An airport authority needs a wheeled patrol robot for its terminals. It must follow a stored map, look all round, zoom in on people, screen them for fever as they pass, speak to them, and send live video to the control room over 5G. Guards now do this on foot and stand close to people who may be ill.

The authority buys by tender and maintains the fleet itself for ten years. Wear parts must therefore be stock items from more than one source, and battery and fuses must be changed with hand tools. Anyone nearby must be able to stop the robot. With the power off, one attendant must be able to free it from outside and pull it away, with up to 250 N.

It works at 0 to 40 °C, with short crossings in rain. It backs onto existing docks, whose two contacts lie 64 mm apart and 268 mm above the floor and give 37.8 V, 10 A.

The maker has its own fabrication, machining and assembly shop, and regular suppliers of castings, forgings, mouldings, extrusions, rubber, springs, gears, printed parts and electronics.

| Need | Target or limit |
|---|---|
| Volume | 200 a year |
| Size, in any pose | 1,050 long, 700 wide, 1,400 mm high |
| Mass | 105 kg at most |
| Patrol speed | 1.4 m/s at least |
| Ramps; door strips | 10°; 15 mm high |
| Running time | 8 h at a mean 265 W, from a 32 V battery |
| Zoom and thermal cameras | 1.0 m or more above the floor; any bearing without unwinding; 80° up and down |
| Fever screening | up to 5 m away |
| Touching a person at 0.3 m/s | senses under 50 N and stops within the give of its front edge |
| Price | 45,000 euros at most |

**Design reasoning**

**What the ramp, the strip and the stop ask**

I size the drive at the full 105 kg, a weight of 1,030 N. A 10° ramp pulls back with 1,030 × sin 10° = 179 N. On two driven wheels of 420 mm that is 179 × 0.21 / 2 = 19 N m each, and rolling adds about 2.

The door strip is harder. With the centre of mass an estimated 140 mm behind the axle, 71% of the weight rests on the driven wheels. Lifting it over a 15 mm edge takes 734 N × 78 mm / 2 = 29 N m a wheel. A smaller wheel would meet the edge at a steeper angle. Scooter wheels, 10 inch with 90/90-10 tyres, are a stock item, so they serve the tender and the price together.

**Two driven wheels, two castors**

Car-type steering can't turn the robot on the spot. Four driven wheels can, but they scrub their tyres and double the number of motors, reducers and drivers. I take two driven wheels in front and two 200 mm castors behind.

Four wheels on a stiff frame rock, so each castor hangs on a sprung arm with 20 mm of travel. The spring is preloaded to 302 N at 63 mm from the pivot, with the castor at 138 mm. The arm therefore stays down until its wheel carries 302 × 63 / 138 = 138 N. The castors stand 170 mm from the robot's middle. At 190 mm they would reach 731 mm across when turned outward with their arms up, and 700 is the limit.

The price of this layout is braking. The castors lift when the stop passes 140 / 385 = 0.36 of the weight, taking the centre of mass as 385 mm high. Two small wheels under the nose catch the robot. They hang 51 mm clear of the floor and still clear a 10° ramp by 17 mm as the robot enters it.

**Fitting the drives between the wheels**

A 250 W motor at 3,000 rpm gives 0.8 N m. Through 40:1, after losses, that is 29 N m rated, with 80 N m peak, and 75 rpm, which is 1.65 m/s.

In-line units are simpler, but each motor is 148 mm long. Even at 700 mm overall the frame walls could stand only 494 mm apart, which leaves 99 mm for each gearbox. A two-stage 40:1 box of this size with a hollow output is longer. Right-angle reducers with upright motors fit between walls only 400 mm apart.

The reducer carries no wheel load. Each axle runs in two 6205 bearings, 23 mm apart between centres. Half the weight gives 515 × 39.5 / 23 = 0.9 kN on the outer one. A sideways scrub at friction 0.5 adds 515 × 0.5 × 210 / 23 = 2.4 kN. Their static rating is 7.8 kN.

Spring brakes of 0.6 N m hold 24 N m at each wheel, against 19 on the ramp. In a power-off stop the reducer's losses add to them: 24 × 32 / 29 = 26 N m a wheel, which is 0.30 of the weight at 86 kg. Brakes of 0.8 N m would reach 0.40 and could tip the robot onto its nose wheels. A keyed knob on the rear wall lifts both by cable, and the pull grip sits below it.

**Battery low, and out through the floor**

Eight hours at 265 W is 2,120 Wh. A 32 V, 75 Ah pack holds 2,400 Wh, and nine tenths of that lasts 8.15 h, but only 6.5 h once the pack has aged to 80% of its capacity. To last 8 h then, it must start at 2,120 / (0.9 × 0.8 × 32) = 92 Ah, so I take 100 Ah. Its 180 cells fill about 7 of the case's 10.4 litres. It weighs 17 kg and lies low behind the axle. Lifting it out upward would mean taking down the column, so it leaves through the floor. Its tray slides 12 mm off four keyholes, and the robot is then hoisted off the pack by two eyes.

**Frame and skin without tooling**

At 200 a year, laser-cut and folded sheet needs no tools. The frame is welded mainly from 3 mm aluminium 5052. The same walls in 2 mm steel would weigh nearly twice as much. The skins are 2 mm, with 6.5 mm holes for M5 screws to take up the welded frame's tolerance.

The faceted deck would need many folds and welds, so it is one vacuum-formed ASA cover. Its crown is an aluminium hatch on ten screws.

**Seeing all round**

Four wide cameras and four infrared lamps sit in a ring on the column. Their barrels are 36 mm long, so a ring 164 mm across leaves 92 mm in its middle for cables. This piece also flares to carry the head. From solid it would start as a 17 kg billet, so it is sand cast in A356 and turned.

The lidar can't ride on the turning head, so it stands on the nose. The column, 228 mm behind it, hides 2 × asin(80/228) = 41°. Two rear sonars and the rear camera watch that sector.

**A head that turns without end and holds still**

A cable loop would have to unwind, so power and Ethernet pass through a slip ring in the hollow pan spindle. A belt-driven tilt could drop when power fails and would need a brake. Both axes therefore use a steel worm on a 60-tooth bronze wheel. The lead angle is 3.6°, so it holds when friction exceeds 0.063. Greased bronze starts near 0.1.

The pods weigh about 3.5 kg. If they balance to within 10 mm, tilt needs 0.34 N m. The stepper gives 0.28 × 60 × 0.38 = 6.4 N m at standstill, and I rate the axis at 3. The two head shells are the same moulding, so one tool serves 400 a year.

**Touch and stop**

The front edge rides on two sprung rods. It is 620 mm long, as at 500 mm the tyres would reach 53 mm past its ends. Each spring has 0.29 N/mm and is compressed by 30 mm, so the edge gives at about 18 N. From 0.3 m/s the robot needs 0.7 mm to trip the switch, 6 mm for an assumed 20 ms of response, and 0.3² / (2 × 2.63) = 17 mm to brake. Down a 10° ramp the slope takes 179 of the 276 N of braking, and the stop needs about 55 mm. The stroke is 70 mm.

The stop button on the deck first makes the drivers brake. After 0.6 s it drops the contactor and the spring brakes.

**Cables, assembly and service**

The wheel motors' power leads stay at 360 mm or lower. Network cables run above 415 mm, and those of the head and the camera ring climb inside the column. The order is:
1. Weld the frame, then add drives, castor arms and bumper.
2. Fit the electrics, then the top plate with the column.
3. Add skins, hood with lidar, wheels, deck and the camera ring.
4. Add the bench-built head, then the battery, and last the hatch.

A window under the hatch reaches the battery plug and the board's fuses.

**Check against the brief**

- Size: met in length, 973 mm from bumper to grip, and in height, 1,272 with the pods looking 75° down. Met in width: 620 over the bumper, and up to 691 with both castors turned outward and their arms fully up.
- Mass: not shown yet. The budget is 86 kg and a tally of pieces nears 97, which leaves 8 of the 105 kg for the scanner and the other changes, so the first one is to be weighed.
- Speed: met, 1.65 m/s.
- Ramp: met, 21 of 29 N m, where tyre friction is at least 0.35; a wet ramp is to be tested, and so is the power-off stop down a ramp, which the weaker brakes make longer. Door strip: met within peak torque, level with the rated figure; to be tested.
- Running time: met, 10.9 h with a new pack and 8.7 h at 80% of its capacity. The aged pack's 2,304 Wh leave 2,304 / 8 − 265 = 23 W for the safety scanner asked for below. The 265 W is to be tested.
- Cameras: met. They stand at 1,155 mm, and no window's edge comes below 1,054, with endless pan and tilt stops at 95°.
- Fever screening at 5 m: not shown. With the usual pixels of 12 to 17 µm, the 19 mm lens resolves 3 to 4.5 mm there, one or two pixels on the corner of an eye, and the model has no black-body reference. A longer lens and a reference are to be worked out, then tested.
- Stored map, speech, 5G video, heat and rain: to be tested.
- Touch: met by calculation for a push at the middle of the edge, on a level floor and down a 10° ramp, where 70 − 55 = 15 mm of stroke are to spare. The 20 ms are a guess, and the spare stroke covers another 50. Missed for a push further out: the edge must tilt there, which its rods hardly allow, so it may jam. Joints at the rods that let it tilt are still to be worked out.
- Stop button: met, 610 mm up and within 460 mm of either side. Hand release: met, as the knob winds up 7.5 mm of cable and the brake levers take 32 × sin 12° = 6.7. Dock contacts: met in spacing, height and current, 10 A through a 15 A fuse. Two diodes lower the 37.8 V, so the full charge is to be measured. The grip stands 28 mm further back than the contacts, so the authority must tell us the dock's shape. If the grip strikes it, the contacts must be set further back; the fit is to be tested. The 250 N pull is to be tested.
- Fuses by hand tools: met for the board's, through the hatch and a window 97 × 107 mm. The head's electronic fuse resets itself, but lies under the hood. Battery: missed in part, since it also takes a hoist. It must be split into flat packs that pass under the 120 mm belly by hand, each on its own catch so that none drops when the one below leaves. Two makers who stock them are yet to be found.
- Stock wear parts: met for tyres, castors, bearings, seals, belts and the gaskets of deck and hatch, which are cut from stock foam tape. Missed for the worms and their wheels, the bumper's rubber, the rubber ring round the column and the charging contacts, which are our own. They must become catalogue worm sets, stock rubber profile and stock contacts, each from two makers. Slip ring and wiper blade still need a second source. Whether catalogue worm wheels can be bored for our 30 mm shafts is still to be checked.
- Volume: the shop's hours for 200 a year are still to be worked out.
- Price: not costed. Stock wheels and castors, untooled sheet and the shared shell mould serve it. The scanner and the larger battery count against it.

Weak spots, all still open:
- The bumper is no guard at patrol speed. It must trip at its ends too, and a safety laser scanner, set back in the nose so that the edge can give fully first, must slow the robot to 0.3 m/s before it touches anyone. The scanner's place and wiring are still to be worked out.
- Contactor, relay and converters lie under the hood, which comes off only after head, camera ring and deck. Their rail must move to where the hatch reaches it.

The model that follows doesn't have the changes still asked for here. All of them hold up its release.

design.py (build123d, millimetres) builds the pieces and their assembly, and ends with product, the parts list, where each made piece names the folder of its shop programs. Its other words: bodies: what moves as one, the first standing still; joins: how the copies of a body hold; joints: a tree, each at 0 in the pose drawn; stops: copies that meet at the end of a range; couples: gears, screws, belts and cables; followers: pushed along until they touch; rolls: how it runs on the floor; springs: their two ends; cables: drawn only; order: each copy with the way it comes from, and how far; show: about six seconds of the product at work; along: threaded on before the wire is fixed; bends: pressed aside as the other moves; yearly: how many are made in a year; spec: the ratings, loads, sizes and flows of such a product; drives: what moves each axis; tools: tool points with their payload. Part 1 of 5:

FILE: design.py
"""5G police patrol robot with a thermal head. x forward, y left, z up, origin on the floor under the drive axle."""

import math
from functools import cache

from build123d import *


UP, DOWN, FRONT, BACK, LEFT, RIGHT = (0, 0, 1), (0, 0, -1), (1, 0, 0), (-1, 0, 0), (0, 1, 0), (0, -1, 0)
SIDES = (-1, 1)  # right, left

# ---- Frame: folded 5052
FRAME_T, FRAME_R = 3, 4
FRAME_Y = 203  # outside of the side walls
INNER_Y = FRAME_Y - FRAME_T
BELLY_Z = 120
FLOOR_Z = BELLY_Z + FRAME_T
FRAME_TOP = 488
FRAME_FRONT, BULKHEAD_X, FRAME_REAR = 245, -255, -556
FRAME_FLANGE = 42
BAY_Z = 295  # underside of the rear bay
BAY_TOP = BAY_Z + FRAME_T
BAY_Y = 245
BAY_LIP_Y, BAY_LIP_H = 75, 40  # a lip on the bay's rear edge takes the grip's pull
TOP_T, TOP_R = 4, 5
TOP_X = (-262, 80)
BEARER_X, BEARER_W, BEARER_T, BEARER_HOLE_Y = (-250, 68), 26, 8, 183  # the top plate lies on two bearers
TOP_WINDOW = (-245, -143, -56, 56, 14)  # a hand reaches the power board's fuses and plugs

# ---- Skin
SKIN_T, SKIN_R = 2, 3
SKIN_Y = FRAME_Y + SKIN_T
LEDGE_Z = FRAME_TOP + SKIN_T
DECK_Y, DECK_REAR = 270, -595
SLOPE_X, NOSE_X = 115, 258
NOSE_TOP, NOSE_LOW = 380, 215
NOSE_Y = SKIN_Y + SKIN_T
SLOPE_LENGTH = math.hypot(NOSE_X - SLOPE_X, LEDGE_Z - NOSE_TOP)
SLOPE_FALL = (LEDGE_Z - NOSE_TOP) / (NOSE_X - SLOPE_X)
FENDER_END, FENDER_NOTCH, FENDER_LIP = 95, 126, 20  # along the slope
WELL_X, BOX_X, BOX_Y = -275, -318, 250  # the wheel well widens into the rear box
BOX_REAR = FRAME_REAR - 2 * SKIN_T
BOX_LOW, BOX_TOP = 247, 445  # the casters' forks swivel under its edge with their arms up
SKIRT_Z = 220  # clears a caster that swivels while its arm is up
COVER_HOLE = 6.5  # for M5: takes up the welded frame's tolerance
DECK_T, DECK_R = 3, 8
DECK_FOOT, DECK_EDGE, DECK_Z = LEDGE_Z + 3.5, 543, 568
DECK_FLAT_Y = 200
DECK_CORNER_X, DECK_NOSE_X, DECK_NOSE_Y = -15, 77, 85  # foot of the deck's prow
COLLAR_Z, COLLAR_D = 617, 169
POST_LENGTH, GASKET_T = 60, 5
AERIAL_TOP = 1130
MARKER_X, MARKER_Z, MARKER_T = 199, (140, 192), 3
VENT_X, VENT_Z, VENT_H, VENT_PITCH = -441, 415, 40, 9.5
HATCH_X, HATCH_Y, HATCH_RIM = (-556, -125, -105), 199, 18  # the deck's crown lifts off: rear edge, front edge behind and beside the collar
HATCH_GASKET_T, HATCH_GAP = 1.5, 1  # the rivet nuts' heads set the gap
HATCH_Z = DECK_Z + HATCH_GAP + SKIN_T
GRIP_Z, GRIP_SPAN = 350, 120
REAR_SCREW_Z = (325, 420)
CONTACT_SEAT, CONTACT_T, CONTACT_WASHER = 10, 4, 1.2

# ---- Drive wheels; lengths run outward from the frame's side wall
TYRE_D, TYRE_W, TYRE_MID = 420, 90, 55
RIM_D, BEAD_D, RIM_W = 280, 254, 55  # 10 x 2.15 rim
SPOKES, RIM_FACE = 8, 68
RIM_PCD = 100
HUB_START, HUB_END, HUB_D, HUB_NOSE = 58, 80, 124, 40
AXLE_D, AXLE_DRIVE_D, AXLE_COLLAR_D = 25, 20, 32
AXLE_BEARING = (AXLE_D, 52, 15)  # 6205
AXLE_SEATS = (8, 31)
AXLE_COLLAR = AXLE_SEATS[1] + AXLE_BEARING[2]
AXLE_KEYS = ((6, 6, 28, 3.5, -15), (8, 7, 18, 4, 69))  # DIN 6885: width, height, length, depth, middle
HOUSING_D, HOUSING_T, HOUSING_END, HOUSING_PCD = 140, 12, 57, 120
REDUCER_SPIGOT, REDUCER_PCD, REDUCER_RATIO = 80, 100, 40  # size 80 planetary flange
MOTOR_AXIS, MOTOR_FOOT, MOTOR_PCD = -103, 75, 70  # 60 mm servo flange
LEVER_Y, LEVER_Z, LEVER_ARM, LEVER_SWING = -34, 115, 32, 12  # the brake's release lever, on the motor

# ---- Casters
CASTER_X, CASTER_Y = -432, 170
CASTER_D, CASTER_W, CASTER_H, CASTER_TRAIL = 200, 50, 235, 55
CASTER_HOLES = (105, 80)  # 140 x 110 top plate
ARM_T, ARM_R, ARM_HALF = 4, 4, 74
PIVOT_Y, PIVOT_Z, PIVOT_D = 32, 258, 12
RIB_X = ARM_HALF + 1.6  # inner face of a rib: a bush's flange and 0.6 of play
ARM_END_Y, ARM_END_Z = 244, 265
SPRING_Y = 95

# ---- Anti-tip wheels under the nose: they hang 51 clear, so that the robot can enter a slope of 15 degrees
TIP_X, TIP_Y = 208, 33
TIP_D = 50  # wheel diameter
TIP_W = 18  # tread width
TIP_H = 69  # height from the wheel's underside to the plate's top
TIP_L = 60  # plate length, along the way it rolls
TIP_B = 60  # plate width
TIP_T = 2  # thickness of plate and legs
TIP_HX = 43  # hole spacing along the length
TIP_HY = 43  # hole spacing across, to the slots' middles
TIP_HOLE = 6.4  # width of the bolt holes
TIP_SLOT = 7  # how far a bolt can shift in its slot, 0 for a round hole
TIP_TURN = 45  # the slots' angle from the plate's length
TIP_HUB = 22  # room between the legs, the hub's length
TIP_AXLE = 6  # axle diameter
TIP_RIM = 37  # inside diameter of the tread ring
TIP_ROUND = 0.22  # rounding of the tread's edges, as a share of its width

# ---- Bumper
BUMPER_X, BUMPER_Z, BUMPER_LENGTH = 330, 165, 620
BUMPER_TRAVEL, ROD_Y, ROD_D = 70, 150, 12
BLOCK_X, BLOCK_LENGTH, BLOCK_W, BLOCK_H = 196, 44, 40, 57
BUSH_SUNK = 0.4
ROD_START = BLOCK_X + BUSH_SUNK - 1
SWITCH_X, SWITCH_PRESSED = 8.25, 1.9  # the switch trips by 1.6 and bottoms at 2.2

# ---- Column and lidar
COLUMN_X, COLUMN_D, COLUMN_WALL = -36, 160, 4
COLUMN_RING_T, COLUMN_PCD, COLUMN_TOP_PCD, COLUMN_WAY = 8, 210, 110, 60
COLUMN_SEAM, LENS_Z, FLARE_START, FLARE_RIM, FLARE_TOP = 835, 897, 944, 976, 992
LENS_RING_D, FLARE_D, FLARE_BORE = 164, 225, 170
LENS_D, LENS_THREAD, LENS_SEAT = 32, 28, 2.2
LENS_FLATS, LENS_WALL, LENS_NECK = 25, 10, 18
LIDAR_X, LIDAR_D, LIDAR_Z, LIDAR_TOP = 192, 103, 668, 772
LIDAR_POST_D, LIDAR_POST_WALL, LIDAR_POST_TOP = 82, 4, 648
LIDAR_SEAT_PLAY = 0.4  # a side, taken up by three set screws
POST_KEY_HOLE = 4.2  # close on the M4 that clocks the seat
PLINTH_Y, PLINTH_FRONT = 44, 247
PLINTH_CHEEK = 14  # the least height that can be folded; a gusset shuts the rest
LIDAR_FOOT, LIDAR_FOOT_HOLES = (92, 86), (76, 62)

# ---- Head; heights run up from the flare
HEAD_PCD, HEAD_FLANGE_D, HEAD_BASE_D = 186, 200, 144
HEAD_SEAM, TILT_Z = 47, 163
HEAD_WALL = 3
HEAD_TAPER = 2  # draft of the shells' sides
HEAD_ROWS = ((58, 147, 147, 71), (76, 144, 143, 66), (100, 142, 137, 55), (130, 144, 136, 37), (TILT_Z, 146, 136, 24))  # height, length, width, corner
TABLE_D, TABLE_Z, TABLE_T = 140, 56, 8
JOINT_BEARING, JOINT_SEAL = (30, 42, 7), (35, 47, 7)  # 6806
PAN_SEATS = (27, 47)
SPINDLE_FOOT, SPINDLE_PCD = 8, 48
CHEEK_Y, CHEEK_T, CHEEK_HALF, CHEEK_TOP = 44, 18, 24, 35
SHAFT_END, SHAFT_BORE, SHAFT_PCD, SHAFT_WAY = 83, 12, 21, 22
SHAFT_SHORT = 0.6  # each pod clamps its sleeve and inner ring, and stays off the shaft's end
TILT_SHIM = 0.8  # behind the outer rings: a shim on the right, a wave washer on the left
TILT_LIMIT, TILT_STOP_R, TILT_STOP_D, TILT_DOG_D = 95, 29, 4, 5
JOINT_KEY = (5, 5, 20, 3, 11)

# ---- Worm drive, the same for pan and tilt; heights run up from its mounting face
MODULE, WHEEL_TEETH, WORM_PD, WORM_LENGTH = 1, 60, 16, 22
LEAD_ANGLE = math.degrees(math.asin(MODULE / WORM_PD))
WORM_LEAD = math.pi * MODULE / math.cos(math.radians(LEAD_ANGLE))
WHEEL_PD = WHEEL_TEETH * WORM_LEAD / math.pi
BACKLASH = 0.04
WORM_Y, WORM_Z = 38.1, 18
WHEEL_NOSE, WHEEL_FACE = -2, (13, 23)
WORM_BEARING, WORM_SEATS = (6, 19, 6), (-25, 20)  # 626
WORM_BLOCK_X, WORM_BLOCK_W, WORM_BLOCK_H, WORM_GAP = (-27, 26), 25, 35, 19
MOTOR_PLATE_T, PULLEY_X, BELT_SPAN = 3, 31, 39
SLIP_PCD, MAGNET_R = 38, 25.5

# ---- Pods; lengths run forward from the tilt axis
POD_Y, POD_D, POD_WALL, POD_FLAT = 125, 92, 3.5, 38
POD_REAR, POD_TUBE, POD_FRONT = -114, (-88, 78), 92
POD_SEAT_D, POD_SEAT, POD_SCREW, POD_RING = 86, 14, 5, 11
POD_MOUTH_D, POD_MOUTH, POD_LEAD = 87.2, 7.5, 1.7  # the O-ring passes the screw holes untouched, then a 20 degree cone
POD_CAP_FLOOR = -103
WINDOW_D, WINDOW_T = 80, 3
VISOR_T, VISOR_SKIRT, VISOR_START = 1.5, 33, 25
SLED_T, SLED_Y, SLED_FRONT = 1.5, -22, 84
SLED_HALF, SLED_SIDE, SLED_SEAT_Z, SLED_SEAT_T = 25, 20, 66, 6  # a channel, its front end seated in the bezel
WIPER_Y, WIPER_BLADE, WIPER_PARK = -30, (7, 42), 28
WIPER_T, WIPER_LIFT, WIPER_KNEE, WIPER_FALL, WIPER_FREE = 0.3, 5.4, 7, 5, 5  # a leaf that presses the blade's middle with 1 N
BLADE_W, BLADE_H, BLADE_SADDLE = 3, 2.8, 10
WIPER_OVER, WIPER_PIN_R, WIPER_PIN_D = 10, 39.5, 2  # a stop pin past each end of the sweep

# ---- Electrics
BATTERY_X, BATTERY_SIZE = -155, (185, 245, 230)
BATTERY_PAD, PAD_GAP = 10, 6.5
BRIDGE_X, TRAY_SLIDE = -186, 12
BRIDGE_TOP = BELLY_Z + BATTERY_SIZE[2] + PAD_GAP + SKIN_T
POWER_BOARD, HEAD_BOARD, BOARD_T = (110, 160), (60, 116), 1.6
POWER_POST, BOARD_POST = 12, 8
MAIN_FUSE = (38, -17)
TRAY_X, TRAY_Z = -386, BAY_TOP + 20
RAIL_Z = 315
FAN_Y, FAN_Z, PANEL_Z, CHARGE_Z = 140, 385, 415, 268
SPEAKER_Z, STOP_TRAVEL = 205, 5
POWER_PLUGS = {"battery": (46, -32), "main switch": (44, 6), "drives": (44, 30), "converters": (44, 58), "charger": (44, -58), "frame": (-20, 70),
               **{name: (-46, 15 * k - 60) for k, name in enumerate(("lamps", "fans", "rear sonars", "side eyes", "drivers", "inertial unit", "front sonars", "battery data", "computer"))}}
HEAD_PLUGS = {"slip ring": (1, 36), "pan motor": (1, 16), "pan sensor": (1, 3), "left pod": (1, -13), "right pod": (1, -35), "tilt motor": (-1, 13), "tilt sensor": (-1, -8)}  # edge, y

SEAT_PRESS, SHAFT_PRESS = 0.02, 0.01  # bearing seats N7 and k5
RING_PLAY = 0.02  # one ring of each thin 6806 slides on its seat, so that the balls keep their clearance
WORM_SEAT_D = WORM_BEARING[1] - SEAT_PRESS / 2
PITCH = {1.6: 0.35, 3: 0.5, 4: 0.7, 5: 0.8, 6: 1, 8: 1.25, 10: 1.5}
CLEAR = {1.6: 1.8, 3: 3.4, 4: 4.5, 5: 5.5, 6: 6.6, 8: 9, 10: 11}
CLINCH = {3: (4.2, 6.3, 1.5), 4: (5.4, 7.9, 2), 5: (6.4, 8.7, 2), 6: (8.7, 11, 4)}  # hole, body, height


# ================================================================ places


def at(x, y, z, way=UP, x_dir=None):
    """A place whose z axis points that way."""
    return Location(Plane((x, y, z), x_dir=x_dir or (LEFT if abs(Vector(way).X) > 0.99 else FRONT), z_dir=way))


def circle(pcd, count, z=0, start=0, way=UP):
    """Places on a bolt circle."""
    turns = [math.radians(start + k * 360 / count) for k in range(count)]
    return [at(pcd / 2 * math.cos(a), pcd / 2 * math.sin(a), z, way) for a in turns]


def around(d, z, *angles):
    """Places on a cylinder that point away from its axis."""
    return [Rot(0, 0, a) * at(d / 2, 0, z, FRONT) for a in angles]


def behind(places, depth):
    """The places on the far side of a wall, pointing the other way: where the nuts sit."""
    return [p * at(0, 0, -depth, DOWN) for p in places]


def sunk(places, depth):
    return [p * Pos(0, 0, -depth) for p in places]


def on(frames, *places):
    return [f * p for f in frames for p in places or [Location()]]


def both_sides(points):
    """The points and their mirror image across u."""
    return [*points, *((u, -v, *r) for u, v, *r in reversed(points))]


ORIGIN = [Location()]
SLOPE = Plane((SLOPE_X, 0, LEDGE_Z), x_dir=(NOSE_X - SLOPE_X, 0, NOSE_TOP - LEDGE_Z), z_dir=(LEDGE_Z - NOSE_TOP, 0, NOSE_X - SLOPE_X))
DRIVES = [at(0, s * FRAME_Y, TYRE_D / 2, (0, s, 0), (-s, 0, 0)) for s in SIDES]
MOTOR = at(0, MOTOR_FOOT, MOTOR_AXIS, LEFT)
CASTERS = [Pos(CASTER_X, s * CASTER_Y, CASTER_H) for s in SIDES]
ARMS = [Pos(CASTER_X, 0, 0) * Rot(0, 0, 90 - 90 * s) for s in SIDES]
TIP_WHEELS = [Pos(TIP_X, s * TIP_Y, BELLY_Z) for s in SIDES]
BEARERS = [at(0, s * INNER_Y, FRAME_TOP - TOP_T - BEARER_T / 2, (0, 0, s)) for s in SIDES]
LIFTING_EYES = [at(-141, s * 135, FRAME_TOP, UP, LEFT) for s in SIDES]  # over the centre of mass
BRAKE_LEVER = at(0, LEVER_Y, LEVER_Z, FRONT)
BLOCKS = [Pos(BLOCK_X, s * ROD_Y, FLOOR_Z) for s in SIDES]
RODS = [at(ROD_START, s * ROD_Y, BUMPER_Z, FRONT) for s in SIDES]
SWITCH = at(SWITCH_X, 0, BLOCK_H, UP, LEFT)
BUMPER = at(BUMPER_X, 0, BUMPER_Z, RIGHT, FRONT)
COLUMN = Pos(COLUMN_X, 0, FRAME_TOP)
COLUMN_HEAD = Pos(COLUMN_X, 0, COLUMN_SEAM)
PLINTH = Pos(LIDAR_X, 0, LEDGE_Z)
LIDAR = Pos(LIDAR_X, 0, LIDAR_Z)
HEAD = Pos(COLUMN_X, 0, FLARE_TOP)
TILT = HEAD * at(0, 0, TILT_Z, LEFT, DOWN)
CHEEKS = [HEAD * at(0, s * CHEEK_Y, TILT_Z, (0, -s, 0), DOWN) for s in SIDES]
WORM_DRIVES = [HEAD * at(0, 0, TABLE_Z, UP, RIGHT), CHEEKS[0]]  # pan, tilt
WORM = at(0, WORM_Y, WORM_Z, FRONT, RIGHT)
STEPPER = at(WORM_BLOCK_X[1], WORM_Y, WORM_Z + BELT_SPAN, FRONT, RIGHT)
PULLEYS = [WORM * Pos(0, 0, PULLEY_X), STEPPER * Pos(0, 0, PULLEY_X - WORM_BLOCK_X[1]) * Rot(0, 0, -90)]
PODS = [HEAD * at(0, s * POD_Y, TILT_Z, FRONT, LEFT) for s in SIDES]
WIPER = PODS[0] * Pos(0, WIPER_Y, SLED_FRONT - SLED_T) * Rot(0, 0, 180 - WIPER_PARK)
LAMPS = [Pos(-495, s * 112, HATCH_Z) for s in SIDES]
AERIAL, PUCK = Pos(-295, -165, HATCH_Z), Pos(-372, 0, HATCH_Z)
AERIAL_PLATE_T = 3
LIDAR_GROMMET = Location(SLOPE) * Pos(90, 0, 0)
SADDLES = [at(x, s * INNER_Y, z, (0, -s, 0)) for s in SIDES for x in (-490, -262) for z in (340, 386)]
NETWORK = [Pos(-205, s * 122, FRAME_TOP) for s in SIDES]  # router, switch
SERVOS = [Pos(110, s * 85, FLOOR_Z) for s in SIDES]
FANS = [at(FRAME_REAR - SKIN_T, s * FAN_Y, FAN_Z, FRONT) for s in SIDES]
STOP_BUTTON = Pos(-200, 150, HATCH_Z)  # on the deck, left of and behind the column
RELEASE, MAIN_SWITCH = (at(BOX_REAR, s * 55, PANEL_Z, BACK) for s in SIDES)
GRIP, CHARGER = at(BOX_REAR, 0, GRIP_Z, BACK), at(BOX_REAR, 0, CHARGE_Z, BACK)
SPEAKER = at(FRAME_FRONT - FRAME_T, 0, SPEAKER_Z, FRONT)
SONARS = [at(NOSE_X, s * 155, 275, FRONT) for s in SIDES] + [at(BOX_REAR, s * 170, CHARGE_Z, BACK) for s in SIDES]
MICROPHONE = at(COLUMN_X + COLLAR_D / 2 + 0.7, 0, 600, FRONT)
SIDE_EYES = [at(-140, s * (DECK_Y - 1.3), 513, (0, s, 0)) for s in SIDES]

# Screw places: the origin lies under the head, z points toward the driver. Those in lower case are in their piece's frame.
SKIN_SCREWS = [at(x, s * SKIN_Y, 462, (0, s, 0)) for s in SIDES for x in (-225, -90, 45)]
SKIRT_SCREWS = [at(-135, s * SKIN_Y, 150, (0, s, 0)) for s in SIDES]
NOSE_SCREWS = [at(234, s * NOSE_Y, 341, (0, s, 0)) for s in SIDES]
MARKER_SCREWS = [at(MARKER_X, s * (SKIN_Y + MARKER_T), z, (0, s, 0)) for s in SIDES for z in MARKER_Z]
REAR_SCREWS = [at(BOX_REAR, s * 226, z, BACK) for s in SIDES for z in REAR_SCREW_Z]
LIP_SCREWS = [at(BOX_REAR, s * GRIP_SPAN / 2, REAR_SCREW_Z[0], BACK) for s in SIDES]  # under the grip's feet
HOOD_SCREWS = [at(-50, s * 226, LEDGE_Z) for s in SIDES]
POSTS = [at(x, s * 226, LEDGE_Z) for s in SIDES for x in (-205, -500)]
TOP_SCREWS = [at(x, s * BEARER_HOLE_Y, FRAME_TOP) for s in SIDES for x in (-145, -45, 55)]
TOP_DOWELS = [at(5, s * BEARER_HOLE_Y, FRAME_TOP) for s in SIDES]
HATCH_SCREWS = [at(x, y, HATCH_Z) for x, y in [(HATCH_X[0] + HATCH_RIM / 2, 0), (HATCH_X[1] - HATCH_RIM / 2, 0),
                                               *both_sides([(HATCH_X[0] + HATCH_RIM / 2, 170), (-420, HATCH_Y - HATCH_RIM / 2), (-260, HATCH_Y - HATCH_RIM / 2), (HATCH_X[2] - HATCH_RIM / 2, 140)])]]
BRIDGE_SCREWS = [at(BRIDGE_X + x, s * 164, FLOOR_Z + SKIN_T) for s in SIDES for x in (-45, 45)]
HOOK_SCREWS, BELLY_SCREWS = ([at(BATTERY_X + x, s * 137, BELLY_Z - FRAME_T, DOWN) for s in SIDES for x in xs] for xs in ((-80, 80), (0,)))
GROMMET_X, GROMMET_Y = -531, 85
GROMMETS = [at(GROMMET_X, s * GROMMET_Y, BAY_TOP) for s in SIDES]
POWER_POSTS = [at(BRIDGE_X + x * (POWER_BOARD[0] / 2 - 5), s * (POWER_BOARD[1] / 2 - 5), BRIDGE_TOP - SKIN_T) for s in SIDES for x in SIDES]
ISOLATORS = [at(TRAY_X + x, s * 164, BAY_TOP) for s in SIDES for x in (-114, 92)]
COMPUTER_SCREWS = [at(TRAY_X + x, y, TRAY_Z, DOWN) for x in (-78, 20, 65) for y in (-95, 95)]
SERVO_SCREWS = on(SERVOS, *(at(x, 0, -FRAME_T, DOWN) for x in (-50, 30)))
IMU_SCREWS = [at(x, 0, BELLY_Z, DOWN) for x in (-18, 18)]
NETWORK_SCREWS = on(NETWORK, *(at(0, y, -TOP_T, DOWN) for y in (-45, 45)))
RAIL_SCREWS = [at(FRAME_FRONT - FRAME_T - 1, s * 130, RAIL_Z, BACK) for s in SIDES]
SPEAKER_SCREWS = [SPEAKER * at(x, y, FRAME_T) for x in (-31.5, 31.5) for y in (-31.5, 31.5)]
FAN_SCREWS = on(FANS, *(at(x, y, -SKIN_T - 4, DOWN) for x in (-35.75, 35.75) for y in (-35.75, 35.75)))
grip_screws = [at(s * GRIP_SPAN / 2, 0, -SKIN_T, DOWN) for s in SIDES]
charger_screws = [at(x, 0, 7) for x in (-68, 68)]
contact_screws = [at(x, 0, CONTACT_SEAT + CONTACT_T) for x in (-32, 32)]
lamp_screws = [at(0, y, -SKIN_T, DOWN) for y in (-50, 50)]
housing_screws = circle(HOUSING_PCD, 4, -FRAME_T, way=DOWN)
reducer_screws = circle(REDUCER_PCD, 4, HOUSING_T, 45)
rim_screws = circle(RIM_PCD, 4, HUB_START, way=DOWN)
motor_screws = circle(MOTOR_PCD, 4, 8, 45)
caster_bolts = [at(x * CASTER_HOLES[0] / 2, y * CASTER_HOLES[1] / 2, -4, DOWN) for x in SIDES for y in SIDES]
tip_screws = [at(x * TIP_HX / 2, y * TIP_HY / 2, -TIP_T, DOWN) for x in SIDES for y in SIDES]
block_screws = [at(x, y, -FRAME_T, DOWN) for x, y in ((10, -12), (34, 12))]
switch_screws = [at(-11.1, 5.15, 10.3), at(11.1, -5.15, 10.3)]  # V3 microswitch
column_screws = circle(COLUMN_PCD, 6, COLUMN_RING_T, 30)
column_top_screws = circle(COLUMN_TOP_PCD, 4, COLUMN_RING_T, 22.5)
lens_places = around(LENS_RING_D, LENS_Z - COLUMN_SEAM, *range(0, 360, 45))
*post_screws, post_key = around(LIDAR_POST_D, LIDAR_POST_TOP - LEDGE_Z - 7, 60, 180, 300, 120)  # the last one enters the seat and clocks it
foot_screws = [at(x * LIDAR_FOOT_HOLES[0] / 2, y * LIDAR_FOOT_HOLES[1] / 2, FRAME_T) for x in SIDES for y in SIDES]
lidar_dowels = [at(0, s * 44.45, 0) for s in SIDES]  # 16-line lidar's foot: 1/4-20 and two dowels
head_screws = circle(HEAD_PCD, 4, 5, 45)
spindle_screws = circle(SPINDLE_PCD, 4, 1, 45, DOWN)
cheek_screws = [at(x, s * (CHEEK_Y + CHEEK_T / 2), TABLE_Z - TABLE_T, DOWN) for s in SIDES for x in (-15, 15)]
cheek_dowels = [at(0, s * (CHEEK_Y + CHEEK_T / 2), TABLE_Z) for s in SIDES]
skirt_screws = around(150, TABLE_Z - TABLE_T / 2, -62, 62)
SHELL_SCREW_Y = 67.4
shell_screws = [at(18, s * SHELL_SCREW_Y, TILT_Z - 54, (0, s, 0)) for s in SIDES]  # below the pods, where a driver reaches them
board_posts = [at(x, s * (CHEEK_Y + CHEEK_T / 2), TILT_Z + CHEEK_TOP) for s in SIDES for x in (-12, 12)]
worm_block_screws = [at(x, WORM_Y, -TABLE_T, DOWN) for x in (-12, 12)]
worm_block_dowels = [at(x, WORM_Y - 8, -TABLE_T, DOWN) for x in (-16, 16)]
TILT_STOP_ANGLE = TILT_LIMIT + math.degrees(math.asin((TILT_STOP_D + TILT_DOG_D) / 2 / TILT_STOP_R))
tilt_stops = [Rot(0, 0, s * TILT_STOP_ANGLE) * at(0, -TILT_STOP_R, 0) for s in SIDES]
TILT_DOG = at(0, JOINT_BEARING[0] / 2 + 1, CHEEK_Y - 5, LEFT)
plate_screws = [at(WORM_BLOCK_X[1] + MOTOR_PLATE_T, WORM_Y + y, WORM_Z + z, FRONT) for y in (-8.5, 8.5) for z in (-12, 12)]
stepper_screws = [at(x, y, MOTOR_PLATE_T) for x in (-15.5, 15.5) for y in (-15.5, 15.5)]  # NEMA 17
HOME_SENSOR = Pos(-23, WORM_Y, WORM_BLOCK_H)
slip_screws = circle(SLIP_PCD, 2, WHEEL_FACE[1] + 2)
ARM_POST = at(-45, 0, TABLE_Z)
shaft_screws = circle(SHAFT_PCD, 4, POD_Y - POD_FLAT, 45) + circle(SHAFT_PCD, 4, POD_FLAT - POD_Y, 45, DOWN)
shaft_dowels = [at(0, -SHAFT_PCD / 2, s * (SHAFT_END - SHAFT_SHORT), (0, 0, s)) for s in SIDES]  # they bring both cameras to one elevation
pod_stations = (POD_TUBE[0] + POD_SCREW, POD_TUBE[1] - POD_SCREW)
visor_screws = [p for z in pod_stations for p in around(POD_D + 2 * VISOR_T, z, 90)]
pod_screws = [p for z in pod_stations for p in around(POD_D, z, 270)]
sled_screws = [at(x, 2, POD_CAP_FLOOR + SLED_T) for x in (-14, 14)]
camera_screws = [at(0, SLED_Y - SLED_T, z, RIGHT) for z in (10, 40)]
wiper_screws = [at(x, WIPER_Y, SLED_FRONT) for x in (-4.5, 4.5)]  # N20 gearbox
WIPER_PIN_ANGLE = 90 - WIPER_PARK + WIPER_OVER + math.degrees(math.asin((BLADE_W + WIPER_PIN_D) / 2 / WIPER_PIN_R))
wiper_pins = [Pos(0, WIPER_Y, POD_FRONT) * Rot(0, 0, s * WIPER_PIN_ANGLE) * Pos(0, WIPER_PIN_R, 0) for s in SIDES]
SHELLS = [HEAD, HEAD * Rot(0, 0, 180)]


# ================================================================ features


def corners(points):
    """A closed outline through (u, v) points; a third number rounds that corner, or chamfers it if negative."""
    ends, edges = [], []
    for k, (u, v, *size) in enumerate(points):
        p, size = Vector(u, v), size[0] if size else 0
        a, b = ((Vector(*points[(k + i) % len(points)][:2]) - p).normalized() for i in (-1, 1))
        half = math.acos(max(-1, min(1, a.dot(b)))) / 2
        back = size / math.tan(half) if size > 0 else -size
        ends.append((p + a * back, p + b * back, p + (a + b).normalized() * (size / math.sin(half) - size) if size > 0 else None))
    for (start, end, mid), (following, *_) in zip(ends, ends[1:] + ends[:1]):
        if (end - start).length > 1e-6:
            edges.append(Edge.make_three_point_arc(start, mid, end) if mid is not None else Edge.make_line(start, end))
        if (following - end).length > 1e-6:
            edges.append(Edge.make_line(end, following))
    face = Face(Wire(edges))
    return face if face.normal_at().Z > 0 else -face


def turned(*points):
    """The section of a round piece, from (diameter, z) points."""
    return Plane.XZ * corners([(d / 2, *rest) for d, *rest in points])


def ring(inside, outside, start, end, edge=0):
    return turned((inside, start, -edge), (outside, start, -edge), (outside, end, -edge), (inside, end, -edge))


def folded(points, t, r):
    """The section of a folded sheet that lies t thick to the left of the points."""
    ways = [(Vector(*b) - Vector(*a)).normalized() for a, b in zip(points, points[1:])]
    near, far = [], []
    for k, p in enumerate(points):
        a, b = ways[max(k - 1, 0)], ways[min(k, len(ways) - 1)]
        q, turn = Vector(*p) + Vector(-a.Y - b.Y, a.X + b.X) * (t / (1 + a.dot(b))), a.cross(b).Z
        radii = (0, 0) if abs(turn) < 1e-6 else (r + t, r) if turn > 0 else (r, r + t)
        near.append((*p, radii[0]))
        far.append((q.X, q.Y, radii[1]))
    return corners(near + far[::-1])


def flange(start, end, inward, way, height, t, r, mitre=(0, 0), relief=(0, 0)):
    """Folds a flange on the outer corner from start to end; its sheet runs inward, the flange that way."""
    a, b, u, v = Vector(start), Vector(end), Vector(inward).normalized(), Vector(way).normalized()
    along, back = (b - a).normalized(), (r + t) / math.tan(math.radians(u.get_angle(v)) / 2)
    into_u, into_v = (v - u * u.dot(v)).normalized(), (u - v * u.dot(v)).normalized()

    def clear(first, last, depth):
        spots = [first - u * t - into_u * 0.5, first + u * depth - into_u * 0.5, last + u * depth - into_u * 0.5, last - u * t - into_u * 0.5]
        add(Solid.extrude(Face(Wire.make_polygon(spots)), into_u * (t + 1)), mode=Mode.SUBTRACT)

    clear(a, b, back)
    for edge, width in ((a, -relief[0]), (b, relief[1])):
        if width:
            clear(edge, edge + along * width, back + t)
    root = Face(Wire.make_polygon([a + u * back, b + u * back, b + u * back + into_u * t, a + u * back + into_u * t]))
    add(Solid.revolve(root, 180 - u.get_angle(v), Axis(a + u * back + into_u * (r + t), v.cross(u))))
    leaf = [a + v * back, b + v * back, b + v * height - along * mitre[1], a + v * height + along * mitre[0]]
    add(Solid.extrude(Face(Wire.make_polygon(leaf)), into_v * t))


def drill(places, d, depth, lead=0.0):
    """Holes from these places down their z axes; lead is how far above them the cut starts."""
    add([Solid.make_cylinder(d / 2, depth + lead, Plane(p * at(0, 0, lead, DOWN))) for p in places], mode=Mode.SUBTRACT)


def tap(places, d, depth, lead=0.0):
    """Blind threads, with the tap drill three pitches deeper."""
    drill(places, d, depth, lead)
    drill(places, round(d - PITCH[d], 1), depth + 3 * PITCH[d])


def countersink(places, d):
    """Seats for ISO 10642 heads."""
    add([Solid.make_cone(1.12 * d, 0, 1.12 * d, Plane(p * at(0, 0, 0, DOWN))) for p in places], mode=Mode.SUBTRACT)


def slots(places, length, width, depth, turn=0):
    """Round-ended slots, from these places down their z axes."""
    r = width / 2
    shape = corners([(-length / 2, -r, r), (length / 2, -r, r), (length / 2, r, r), (-length / 2, r, r)])
    add([Solid.extrude(p * Rot(0, 0, turn) * shape, -Plane(p).z_dir * depth) for p in places], mode=Mode.SUBTRACT)


def rectangle(u0, u1, v0, v1, r=0):
    return corners([(u0, v0, r), (u1, v0, r), (u1, v1, r), (u0, v1, r)])


def block(x0, x1, y0, y1, z0, z1, r=0, mode=Mode.ADD):
    """A block between these faces, with its upright edges rounded or chamfered."""
    extrude(Pos(0, 0, z0) * rectangle(x0, x1, y0, y1, r), z1 - z0, dir=UP, mode=mode)


def key_seat(key, shaft_d):
    """Where a parallel key's underside lies, on the +y side of a shaft along z."""
    return at(0, shaft_d / 2 - key[3], key[4], LEFT, UP)


def keyseat(key, shaft_d, shift=0):
    slots([Pos(0, 0, shift) * key_seat(key, shaft_d) * Pos(0, 0, key[1])], key[2], key[0], key[1])


def grille(place, d, depth):
    """Upright slots that fill a round opening."""
    for k in range(-4, 5):
        slots([place * Pos(k * d / 9.4, 0, 0)], 2 * math.sqrt((d / 2) ** 2 - (abs(k) * d / 9.4 + 1) ** 2), 5, depth, 90)


def local(frame, places):
    """Places of the product, seen from a piece's own frame."""
    return [frame.inverse() * p for p in places]


# ================================================================ frame


@cache
def make_right_wall():
    bend = FRAME_R + FRAME_T
    side = [(BULKHEAD_X, BELLY_Z), (FRAME_FRONT, BELLY_Z), (FRAME_FRONT, NOSE_TOP + 5), (SLOPE_X + 5, FRAME_TOP - bend), (FRAME_REAR + bend, FRAME_TOP - bend), (FRAME_REAR + bend, BAY_TOP), (BULKHEAD_X, BAY_TOP)]
    with BuildPart() as wall:
        extrude(Plane.XZ.offset(INNER_Y) * corners(side), FRAME_T, dir=RIGHT)
        for window in ((-225, -95, 190, 430), (-60, 60, 310, 430), (95, 170, 215, 390), (VENT_X - 32, VENT_X + 32, VENT_Z - 22, VENT_Z + 22)):
            extrude(Plane.XZ * rectangle(*window, 20), BOX_Y, dir=RIGHT, mode=Mode.SUBTRACT)
        flange((FRAME_REAR + 12, -INNER_Y, FRAME_TOP), (SLOPE_X - 10, -INNER_Y, FRAME_TOP), DOWN, RIGHT, FRAME_FLANGE, FRAME_T, FRAME_R)
        flange((FRAME_REAR, -INNER_Y, BAY_TOP + 4), (FRAME_REAR, -INNER_Y, FRAME_TOP - 14), FRONT, RIGHT, FRAME_FLANGE, FRAME_T, FRAME_R)
        drill(DRIVES, REDUCER_SPIGOT + 0.5, FRAME_T)
        drill(on(DRIVES, *housing_screws), CLEAR[8], FRAME_T)
        drill(on(DRIVES, *reducer_screws), CLEAR[6], HOUSING_T + FRAME_T)
        drill(SKIN_SCREWS + SKIRT_SCREWS + NOSE_SCREWS + REAR_SCREWS + HOOD_SCREWS + POSTS, CLINCH[5][0], 8)
        drill(MARKER_SCREWS, CLINCH[4][0], 8)
    return wall.part


@cache
def make_left_wall():
    return mirror(make_right_wall(), Plane.XZ)


@cache
def make_floor():
    rear, front, side = BATTERY_X - BATTERY_SIZE[0] / 2 - 2, BATTERY_X + BATTERY_SIZE[0] / 2 + 2, BATTERY_SIZE[1] / 2 + 2.5
    with BuildPart() as floor:
        block(BULKHEAD_X, FRAME_FRONT, -INNER_Y, INNER_Y, BELLY_Z, FLOOR_Z)
        block(rear, front, -side, side, BELLY_Z, FLOOR_Z, 4, Mode.SUBTRACT)  # the battery passes
        drill(on(TIP_WHEELS, *tip_screws), CLINCH[6][0], 8)
        drill(on(BLOCKS, *block_screws), CLEAR[5], FRAME_T)
        drill(BRIDGE_SCREWS + HOOK_SCREWS + BELLY_SCREWS, CLINCH[5][0], 8)
        drill(SERVO_SCREWS + IMU_SCREWS, CLEAR[4], FRAME_T)
    return floor.part


@cache
def make_battery_tray():
    """Hangs by keyholes on four loosened screws until it is slid back over a block; the robot is then hoisted off the pack by its eyes."""
    with BuildPart() as tray:
        block(BULKHEAD_X, BATTERY_X + 110, -149, 149, BELLY_Z - FRAME_T, BELLY_Z, 8)
        drill(BELLY_SCREWS, CLEAR[5], FRAME_T)
        slots(on([Pos(TRAY_SLIDE / 2, 0, 0)], *HOOK_SCREWS), TRAY_SLIDE + CLEAR[5], CLEAR[5], FRAME_T)
        drill(on([Pos(TRAY_SLIDE, 0, 0)], *HOOK_SCREWS), 11, FRAME_T)
    return tray.part


@cache
def make_front_wall():
    top = NOSE_TOP - 6  # the fans' air leaves over this edge and down behind the nose
    with BuildPart() as wall:
        outline = [(-INNER_Y, FLOOR_Z, -5), (INNER_Y, FLOOR_Z, -5), (INNER_Y, top), (-INNER_Y, top)]
        extrude(Plane.YZ.offset(FRAME_FRONT) * corners(outline), FRAME_T, dir=BACK)
        drill([at(FRAME_FRONT, s * ROD_Y, BUMPER_Z, FRONT) for s in SIDES], ROD_D + 1, FRAME_T)
        drill(SONARS[:2], 30, 20)
        drill(RAIL_SCREWS, CLINCH[5][0], 5)
        drill(SPEAKER_SCREWS, CLEAR[3], FRAME_T)
        grille(SPEAKER * Pos(0, 0, FRAME_T), 70, FRAME_T)
    return wall.part


@cache
def make_rear_bay():
    front, rear = BULKHEAD_X + FRAME_T, BOX_REAR + SKIN_T
    with BuildPart() as bay:
        plan = both_sides([(front, INNER_Y), (front - 14, INNER_Y), (front - 20, FRAME_Y), (WELL_X - 5, FRAME_Y), (BOX_X - 6, BAY_Y), (FRAME_REAR + 4, BAY_Y, 5)])
        extrude(Pos(0, 0, BAY_Z) * corners(plan), FRAME_T)
        flange((front, -INNER_Y, BAY_TOP), (front, INNER_Y, BAY_TOP), BACK, DOWN, BAY_TOP - FLOOR_Z, FRAME_T, FRAME_R)
        chamfer(bay.edges().filter_by(Axis.X).group_by(Axis.Z)[0], 5)
        flange((rear, -BAY_LIP_Y, BAY_Z), (rear, BAY_LIP_Y, BAY_Z), FRONT, UP, BAY_LIP_H, FRAME_T, FRAME_R, relief=(FRAME_T, FRAME_T))
        fillet(bay.edges().filter_by(Axis.X).group_by(Axis.Z)[-1], 5)
        drill(LIP_SCREWS, CLINCH[5][0], SKIN_T + FRAME_T)
        drill(ISOLATORS, CLEAR[6], FRAME_T)
        drill(on(ARMS, at(0, SPRING_Y, BAY_TOP)), 8.4, FRAME_T)
        drill(GROMMETS, 20, FRAME_T)  # for the charging and sonar leads
    return bay.part


@cache
def make_pivot_rib():  # carries the caster arms' pull out to the side walls
    half = [(PIVOT_Z - 16, PIVOT_Y + 20, 40), (BAY_Z - 20, INNER_Y, 6), (BAY_Z, INNER_Y)]
    with BuildPart() as rib:
        extrude(Plane.YZ * corners([(y, z, *r) for z, y, *r in both_sides(half)]), FRAME_T, dir=FRONT)
        drill([at(FRAME_T, s * PIVOT_Y, PIVOT_Z, FRONT) for s in SIDES], PIVOT_D, FRAME_T)
    return rib.part


@cache
def make_bearer():
    with BuildPart() as bearer:
        block(*BEARER_X, -BEARER_W, 0, -BEARER_T / 2, BEARER_T / 2)
        drill(local(BEARERS[1], TOP_SCREWS[3:] + TOP_DOWELS[1:]), 5, TOP_T + BEARER_T)
    return bearer.part


@cache
def make_top_plate():
    rear, front = TOP_X
    bend = TOP_R + TOP_T
    with BuildPart() as plate:
        block(rear + bend, front - bend, 1 - INNER_Y, INNER_Y - 1, FRAME_TOP - TOP_T, FRAME_TOP)
        for x, inward in ((rear, FRONT), (front, BACK)):
            flange((x, 1 - INNER_Y, FRAME_TOP), (x, INNER_Y - 1, FRAME_TOP), inward, DOWN, 34, TOP_T, TOP_R, (6, 6))
        block(*TOP_WINDOW[:4], FRAME_TOP - TOP_T, FRAME_TOP, TOP_WINDOW[4], Mode.SUBTRACT)
        drill(TOP_SCREWS, CLEAR[5], TOP_T)
        countersink(TOP_SCREWS, 5)
        drill(TOP_DOWELS, 5.2, TOP_T)
        drill(LIFTING_EYES, CLEAR[8], TOP_T)
        drill([COLUMN], COLUMN_WAY + 6, TOP_T)  # for the column's leads
        drill(on([COLUMN], *column_screws), CLEAR[8], COLUMN_RING_T + TOP_T)
        drill(NETWORK_SCREWS, CLEAR[4], TOP_T)
    return plate.part


@cache
def make_edge_trim():
    edge = rectangle(*TOP_WINDOW).outer_wire()
    with BuildPart() as trim:
        extrude(Face(edge), TOP_T, dir=DOWN)
        for z in (0, -TOP_T - 1.5):
            extrude(Pos(0, 0, z) * Face(edge.offset_2d(2)), 1.5, dir=UP)
        extrude(Face(edge.offset_2d(-2.5)), 2 * TOP_T, both=True, mode=Mode.SUBTRACT)
    return trim.part


@cache
def make_battery_bridge():
    half, foot = BATTERY_SIZE[1] / 2 + SKIN_T + SKIN_R, FLOOR_Z + SKIN_T
    with BuildPart() as bridge:
        section = folded([(half + 45, foot), (half + 25, foot), (half, BRIDGE_TOP), (-half, BRIDGE_TOP), (-half - 25, foot), (-half - 45, foot)], SKIN_T, SKIN_R)
        extrude(Plane.YZ.offset(BRIDGE_X) * section, 61, both=True)
        for s in SIDES:
            leg = at(BRIDGE_X, s * (half + 12.5), (foot + BRIDGE_TOP) / 2, (0, s * (BRIDGE_TOP - foot), 25))
            extrude(leg * rectangle(-40, 40, -75, 75, 15), 5, both=True, mode=Mode.SUBTRACT)
        drill(BRIDGE_SCREWS, CLEAR[5], SKIN_T)
        drill(behind(POWER_POSTS, -SKIN_T), CLINCH[3][0], 0.1, SKIN_T)
    return bridge.part


@cache
def make_battery_pad():
    with BuildPart() as pad:
        block(-50, 50, -10, 10, 0, BATTERY_PAD, 4)
    return pad.part


@cache
def make_computer_tray():  # lifts out through the hatch
    with BuildPart() as tray:
        block(TRAY_X - 124, TRAY_X + 106, -178, 178, TRAY_Z, TRAY_Z + FRAME_T, 8)
        block(TRAY_X - 70, TRAY_X + 70, -70, 70, TRAY_Z, TRAY_Z + FRAME_T, 15, Mode.SUBTRACT)
        drill(sunk(ISOLATORS, -20 - FRAME_T), CLEAR[6], FRAME_T)
        drill(COMPUTER_SCREWS, CLEAR[4], FRAME_T)
    return tray.part


# ================================================================ skin


def deck_foot(inset):
    """The deck cover's outline on the hood."""
    face = corners(both_sides([(DECK_NOSE_X, DECK_NOSE_Y, DECK_R), (DECK_CORNER_X, DECK_Y, DECK_R), (DECK_REAR, DECK_Y, DECK_R)]))
    return Face(face.outer_wire().offset_2d(-inset))


def hatch_outline(inset=0):
    rear, middle, front = HATCH_X
    face = corners(both_sides([(x, y, HATCH_RIM + 6) for x, y in ((middle, 55), (front, 95), (front, HATCH_Y - 22), (front - 47, HATCH_Y), (rear, HATCH_Y))]))
    return Face(face.outer_wire().offset_2d(-inset)) if inset else face


@cache
def make_hood():
    bend = SKIN_R + SKIN_T
    normal = SLOPE.z_dir
    with BuildPart() as hood:
        section = folded([(NOSE_X, NOSE_LOW), (NOSE_X, NOSE_TOP), (SLOPE_X, LEDGE_Z), (BOX_X - 10, LEDGE_Z)], SKIN_T, SKIN_R)
        extrude(Plane.XZ * section, DECK_Y - bend, both=True)
        extrude(Pos(0, 0, FRAME_TOP) * corners(both_sides([(BOX_X - 3, DECK_Y), (DECK_REAR, DECK_Y, DECK_R)])), SKIN_T)
        for s in SIDES:
            notch = [(FENDER_END, DECK_Y), (FENDER_END, DECK_Y - bend - 2), (FENDER_NOTCH, NOSE_Y), (SLOPE_LENGTH - 6, NOSE_Y), (SLOPE_LENGTH - 6, NOSE_Y - bend), (400, NOSE_Y - bend), (400, DECK_Y)]
            extrude(SLOPE.offset(1) * corners([(u, s * v) for u, v in notch]), 200, dir=-normal, mode=Mode.SUBTRACT)
            flange((BOX_X, s * DECK_Y, LEDGE_Z), (SLOPE_X - 3, s * DECK_Y, LEDGE_Z), (0, -s, 0), DOWN, FENDER_LIP, SKIN_T, SKIN_R, (20, 4.2), (3, 0))
            flange(SLOPE.from_local_coords((3, s * DECK_Y)), SLOPE.from_local_coords((FENDER_END, s * DECK_Y)), (0, -s, 0), -normal, FENDER_LIP, SKIN_T, SKIN_R, (4.2, 12))
            flange((NOSE_X, s * NOSE_Y, NOSE_LOW), (NOSE_X, s * NOSE_Y, NOSE_TOP - 4), (0, -s, 0), BACK, 33, SKIN_T, SKIN_R)
        opening = both_sides([(DECK_NOSE_X - 13, DECK_NOSE_Y - 5, 10), (DECK_CORNER_X + 28, 182, 20), (-520, 182, 20)])
        extrude(Pos(0, 0, FRAME_TOP) * corners(opening), SKIN_T, mode=Mode.SUBTRACT)
        drill(HOOD_SCREWS + NOSE_SCREWS + POSTS, COVER_HOLE, SKIN_T)
        drill([LIDAR_GROMMET], 20, SKIN_T)  # for the lidar's cable
        drill(SONARS[:2], 28, SKIN_T)
    return hood.part


FLARE_OUT, FLARE_BACK, FLARE_UP = 18, 32, 41  # the rear box leans out to the deck's edge

@cache
def make_right_skin():
    top, inner, rear = FRAME_TOP - FRAME_R - FRAME_T - 2, BOX_Y - SKIN_T, FRAME_REAR - SKIN_T
    with BuildPart() as skin:
        plan = folded([(rear, -212), (rear, -BOX_Y), (BOX_X, -BOX_Y), (WELL_X, -SKIN_Y), (NOSE_X - 6, -SKIN_Y)], SKIN_T, SKIN_R)
        extrude(plan, top)
        side = [(NOSE_X, NOSE_LOW), (NOSE_X, NOSE_TOP - 4), (SLOPE_X + 6, top), (BOX_X - 6, top), (BOX_X - 6, BOX_TOP), (rear + 8, BOX_TOP), (rear + 8, BOX_TOP - 4), (rear - 1, BOX_TOP - 4), (rear - 1, BOX_LOW),
                (-350, BOX_LOW, 10), (BOX_X - 6, SKIRT_Z), (WELL_X + 6, SKIRT_Z), (BULKHEAD_X + 15, BELLY_Z, 10), (FRAME_FRONT, BELLY_Z, 5), (FRAME_FRONT, NOSE_LOW)]
        extrude(Plane.XZ * corners(side), DECK_Y, mode=Mode.INTERSECT)
        flange((rear + 8, -inner, BOX_TOP), (BOX_X - 9, -inner, BOX_TOP), DOWN, (0, -FLARE_OUT, FLARE_UP), math.hypot(FLARE_OUT, FLARE_UP), SKIN_T, SKIN_R, (-FLARE_BACK - 4, 0), (0, 3))
        drill(DRIVES[:1], HOUSING_D + 4, 0.1, SKIN_T)
        drill(SKIN_SCREWS + SKIRT_SCREWS + NOSE_SCREWS + REAR_SCREWS, COVER_HOLE, 5)
        drill(MARKER_SCREWS, CLEAR[4], 6)
        slots([at(VENT_X + k * VENT_PITCH, -BOX_Y, VENT_Z, RIGHT) for k in range(-3, 4)], VENT_H, 5.5, SKIN_T, 90)
    return skin.part


@cache
def make_left_skin():
    return mirror(make_right_skin(), Plane.XZ)


@cache
def make_skin_gusset():  # shuts the front end of a side skin's flare
    height = FLARE_UP - 1
    with BuildPart() as gusset:
        extrude(corners([(0, 3), (SKIN_T + 1.3, 3), (SKIN_T + height * FLARE_OUT / FLARE_UP, height, 1), (0, height)]), SKIN_T)
    return gusset.part


@cache
def make_rear_skin():
    half, inner = BOX_Y - 5, BOX_REAR + SKIN_T
    with BuildPart() as skin:
        extrude(Plane.YZ.offset(BOX_REAR) * corners([(-half, BOX_LOW, 3), (half, BOX_LOW, 3), (half, BOX_TOP), (-half, BOX_TOP)]), SKIN_T)
        flange((inner, -half, BOX_TOP), (inner, half, BOX_TOP), DOWN, (-FLARE_BACK, 0, FLARE_UP), math.hypot(FLARE_BACK, FLARE_UP), SKIN_T, SKIN_R, (-FLARE_OUT, -FLARE_OUT))
        drill(REAR_SCREWS + LIP_SCREWS, COVER_HOLE, SKIN_T)
        drill([RELEASE, MAIN_SWITCH], 22.3, SKIN_T)  # 22 mm panel devices
        drill(SONARS[2:], 28, SKIN_T)
        drill(FAN_SCREWS, 5.2, 8)
        for fan in FANS:
            grille(fan, 74, SKIN_T)
        drill(on([GRIP], *grip_screws), CLEAR[6], SKIN_T)
        drill(on([CHARGER], *charger_screws), CLINCH[4][0], 10)
        drill(on([CHARGER], *contact_screws), 22, CONTACT_SEAT + CONTACT_T + SKIN_T)
    return skin.part


@cache
def make_hatch():  # opens on computer, fuses, plugs and lifting eyes
    with BuildPart() as hatch:
        extrude(Pos(0, 0, HATCH_Z) * hatch_outline(), SKIN_T, dir=DOWN)
        drill(HATCH_SCREWS + on(LAMPS, *lamp_screws), CLEAR[4], SKIN_T)
        drill([AERIAL, PUCK], 16.5, SKIN_T)
        drill(LAMPS, 12, SKIN_T)
        drill([STOP_BUTTON], 22.3, SKIN_T)  # 22 mm panel device
    return hatch.part


@cache
def make_hatch_gasket():
    with BuildPart() as gasket:
        extrude(Pos(0, 0, DECK_Z) * hatch_outline(1.5), HATCH_GASKET_T, dir=UP)
        extrude(Pos(0, 0, DECK_Z) * hatch_outline(HATCH_RIM - 1.5), HATCH_GASKET_T, dir=UP, mode=Mode.SUBTRACT)
        drill(HATCH_SCREWS, 10, SKIN_T + HATCH_GAP)
    return gasket.part


@cache
def make_grip():
    out = GRIP_SPAN / 2 + 6
    with BuildPart() as grip:
        extrude(Plane.XZ * folded([(out, 0), (out, 42), (-out, 42), (-out, 0)], 12, 8), 9, both=True)
        fillet([edge for edge in grip.edges() if abs(edge.center().Y) > 8 and edge.center().Z > 1], 4)
        drill(sunk(grip_screws, SKIN_T), 6, 12)
    return grip.part


DECK_SEAT = LEDGE_Z + POST_LENGTH + DECK_T  # floor of the screws' dimples


@cache
def deck_form(wall=0):
    """The deck cover's outer body, or the room inside its wall."""
    corner_foot, corner_top = (DECK_CORNER_X, DECK_Y, LEDGE_Z), (-48, DECK_Y - 3, DECK_EDGE)
    prow_foot, prow_top = (DECK_NOSE_X, DECK_NOSE_Y, LEDGE_Z), (DECK_NOSE_X - 18, 0, DECK_Z)
    shoulder, rear_top = (-150, DECK_FLAT_Y, DECK_Z), (DECK_REAR + 3, 0, DECK_EDGE)
    facets = [((DECK_REAR, DECK_Y, LEDGE_Z), corner_foot, corner_top),  # side
              ((DECK_REAR, DECK_Y - 3, DECK_EDGE), corner_top, shoulder),  # bevel along the side
              (corner_top, (45, 110, DECK_Z), shoulder),  # bevel toward the prow
              (corner_foot, prow_foot, corner_top),  # prow's flank
              (prow_foot, (DECK_NOSE_X, 0, LEDGE_Z), prow_top),  # prow
              ((DECK_REAR, 0, LEDGE_Z), (DECK_REAR, DECK_Y, LEDGE_Z), rear_top),  # rear
              ((DECK_REAR + 3, 0, DECK_EDGE + 10), (DECK_REAR + 3, DECK_Y, DECK_EDGE + 10), (DECK_REAR + 42, 0, DECK_Z))]  # rear bevel
    with BuildPart() as core:
        block(DECK_REAR - 50, DECK_NOSE_X + 50, -DECK_Y - 50, DECK_Y + 50, LEDGE_Z - 30, DECK_Z - DECK_R)
        for facet in facets:
            for s in SIDES:
                a, b, c = (Vector(x, s * y, z) for x, y, z in facet)
                normal = (b - a).cross(c - a).normalized()
                normal *= math.copysign(1, normal.dot(a - Vector(-250, 0, LEDGE_Z)))
                if s < 0 or abs(normal.Y) > 1e-6:
                    split(bisect_by=Plane(a - normal * DECK_R, z_dir=normal), keep=Keep.BOTTOM)
    with BuildPart() as form:
        add(core.part.solid().offset_3d(None, DECK_R - wall))
        lean = math.tan(math.radians(2))
        add(Solid.make_cone(COLLAR_D / 2 - wall + 60 * lean, COLLAR_D / 2 - wall - 20 * lean, 80, Plane((COLUMN_X, 0, COLLAR_Z - 60))))
        for post in POSTS:
            add(Solid.make_cone(7 + wall * 0.3, 7 + wall * 0.3 + 20 * 1.4, 20, Plane((post.position.X, post.position.Y, DECK_SEAT - wall))), mode=Mode.SUBTRACT)
    return form.part


@cache
def make_deck_cover():
    with BuildPart() as deck:
        add(deck_form())
        add(deck_form(DECK_T), mode=Mode.SUBTRACT)
        block(DECK_REAR - 10, DECK_NOSE_X + 10, -DECK_Y - 10, DECK_Y + 10, DECK_FOOT, COLLAR_Z, mode=Mode.INTERSECT)
        drill(sunk(POSTS, LEDGE_Z - DECK_SEAT), COVER_HOLE, DECK_T)
        extrude(Pos(0, 0, DECK_Z) * hatch_outline(HATCH_RIM), 2 * DECK_T, both=True, mode=Mode.SUBTRACT)
        drill(HATCH_SCREWS, 6, SKIN_T + HATCH_GAP + DECK_T)
        drill([MICROPHONE, *SIDE_EYES], 12, 4.5, 2)
    return deck.part


@cache
def make_deck_gasket():
    with BuildPart() as gasket:
        extrude(deck_foot(0.5), GASKET_T, dir=UP)
        extrude(deck_foot(6.5), GASKET_T, dir=UP, mode=Mode.SUBTRACT)
    return gasket.part
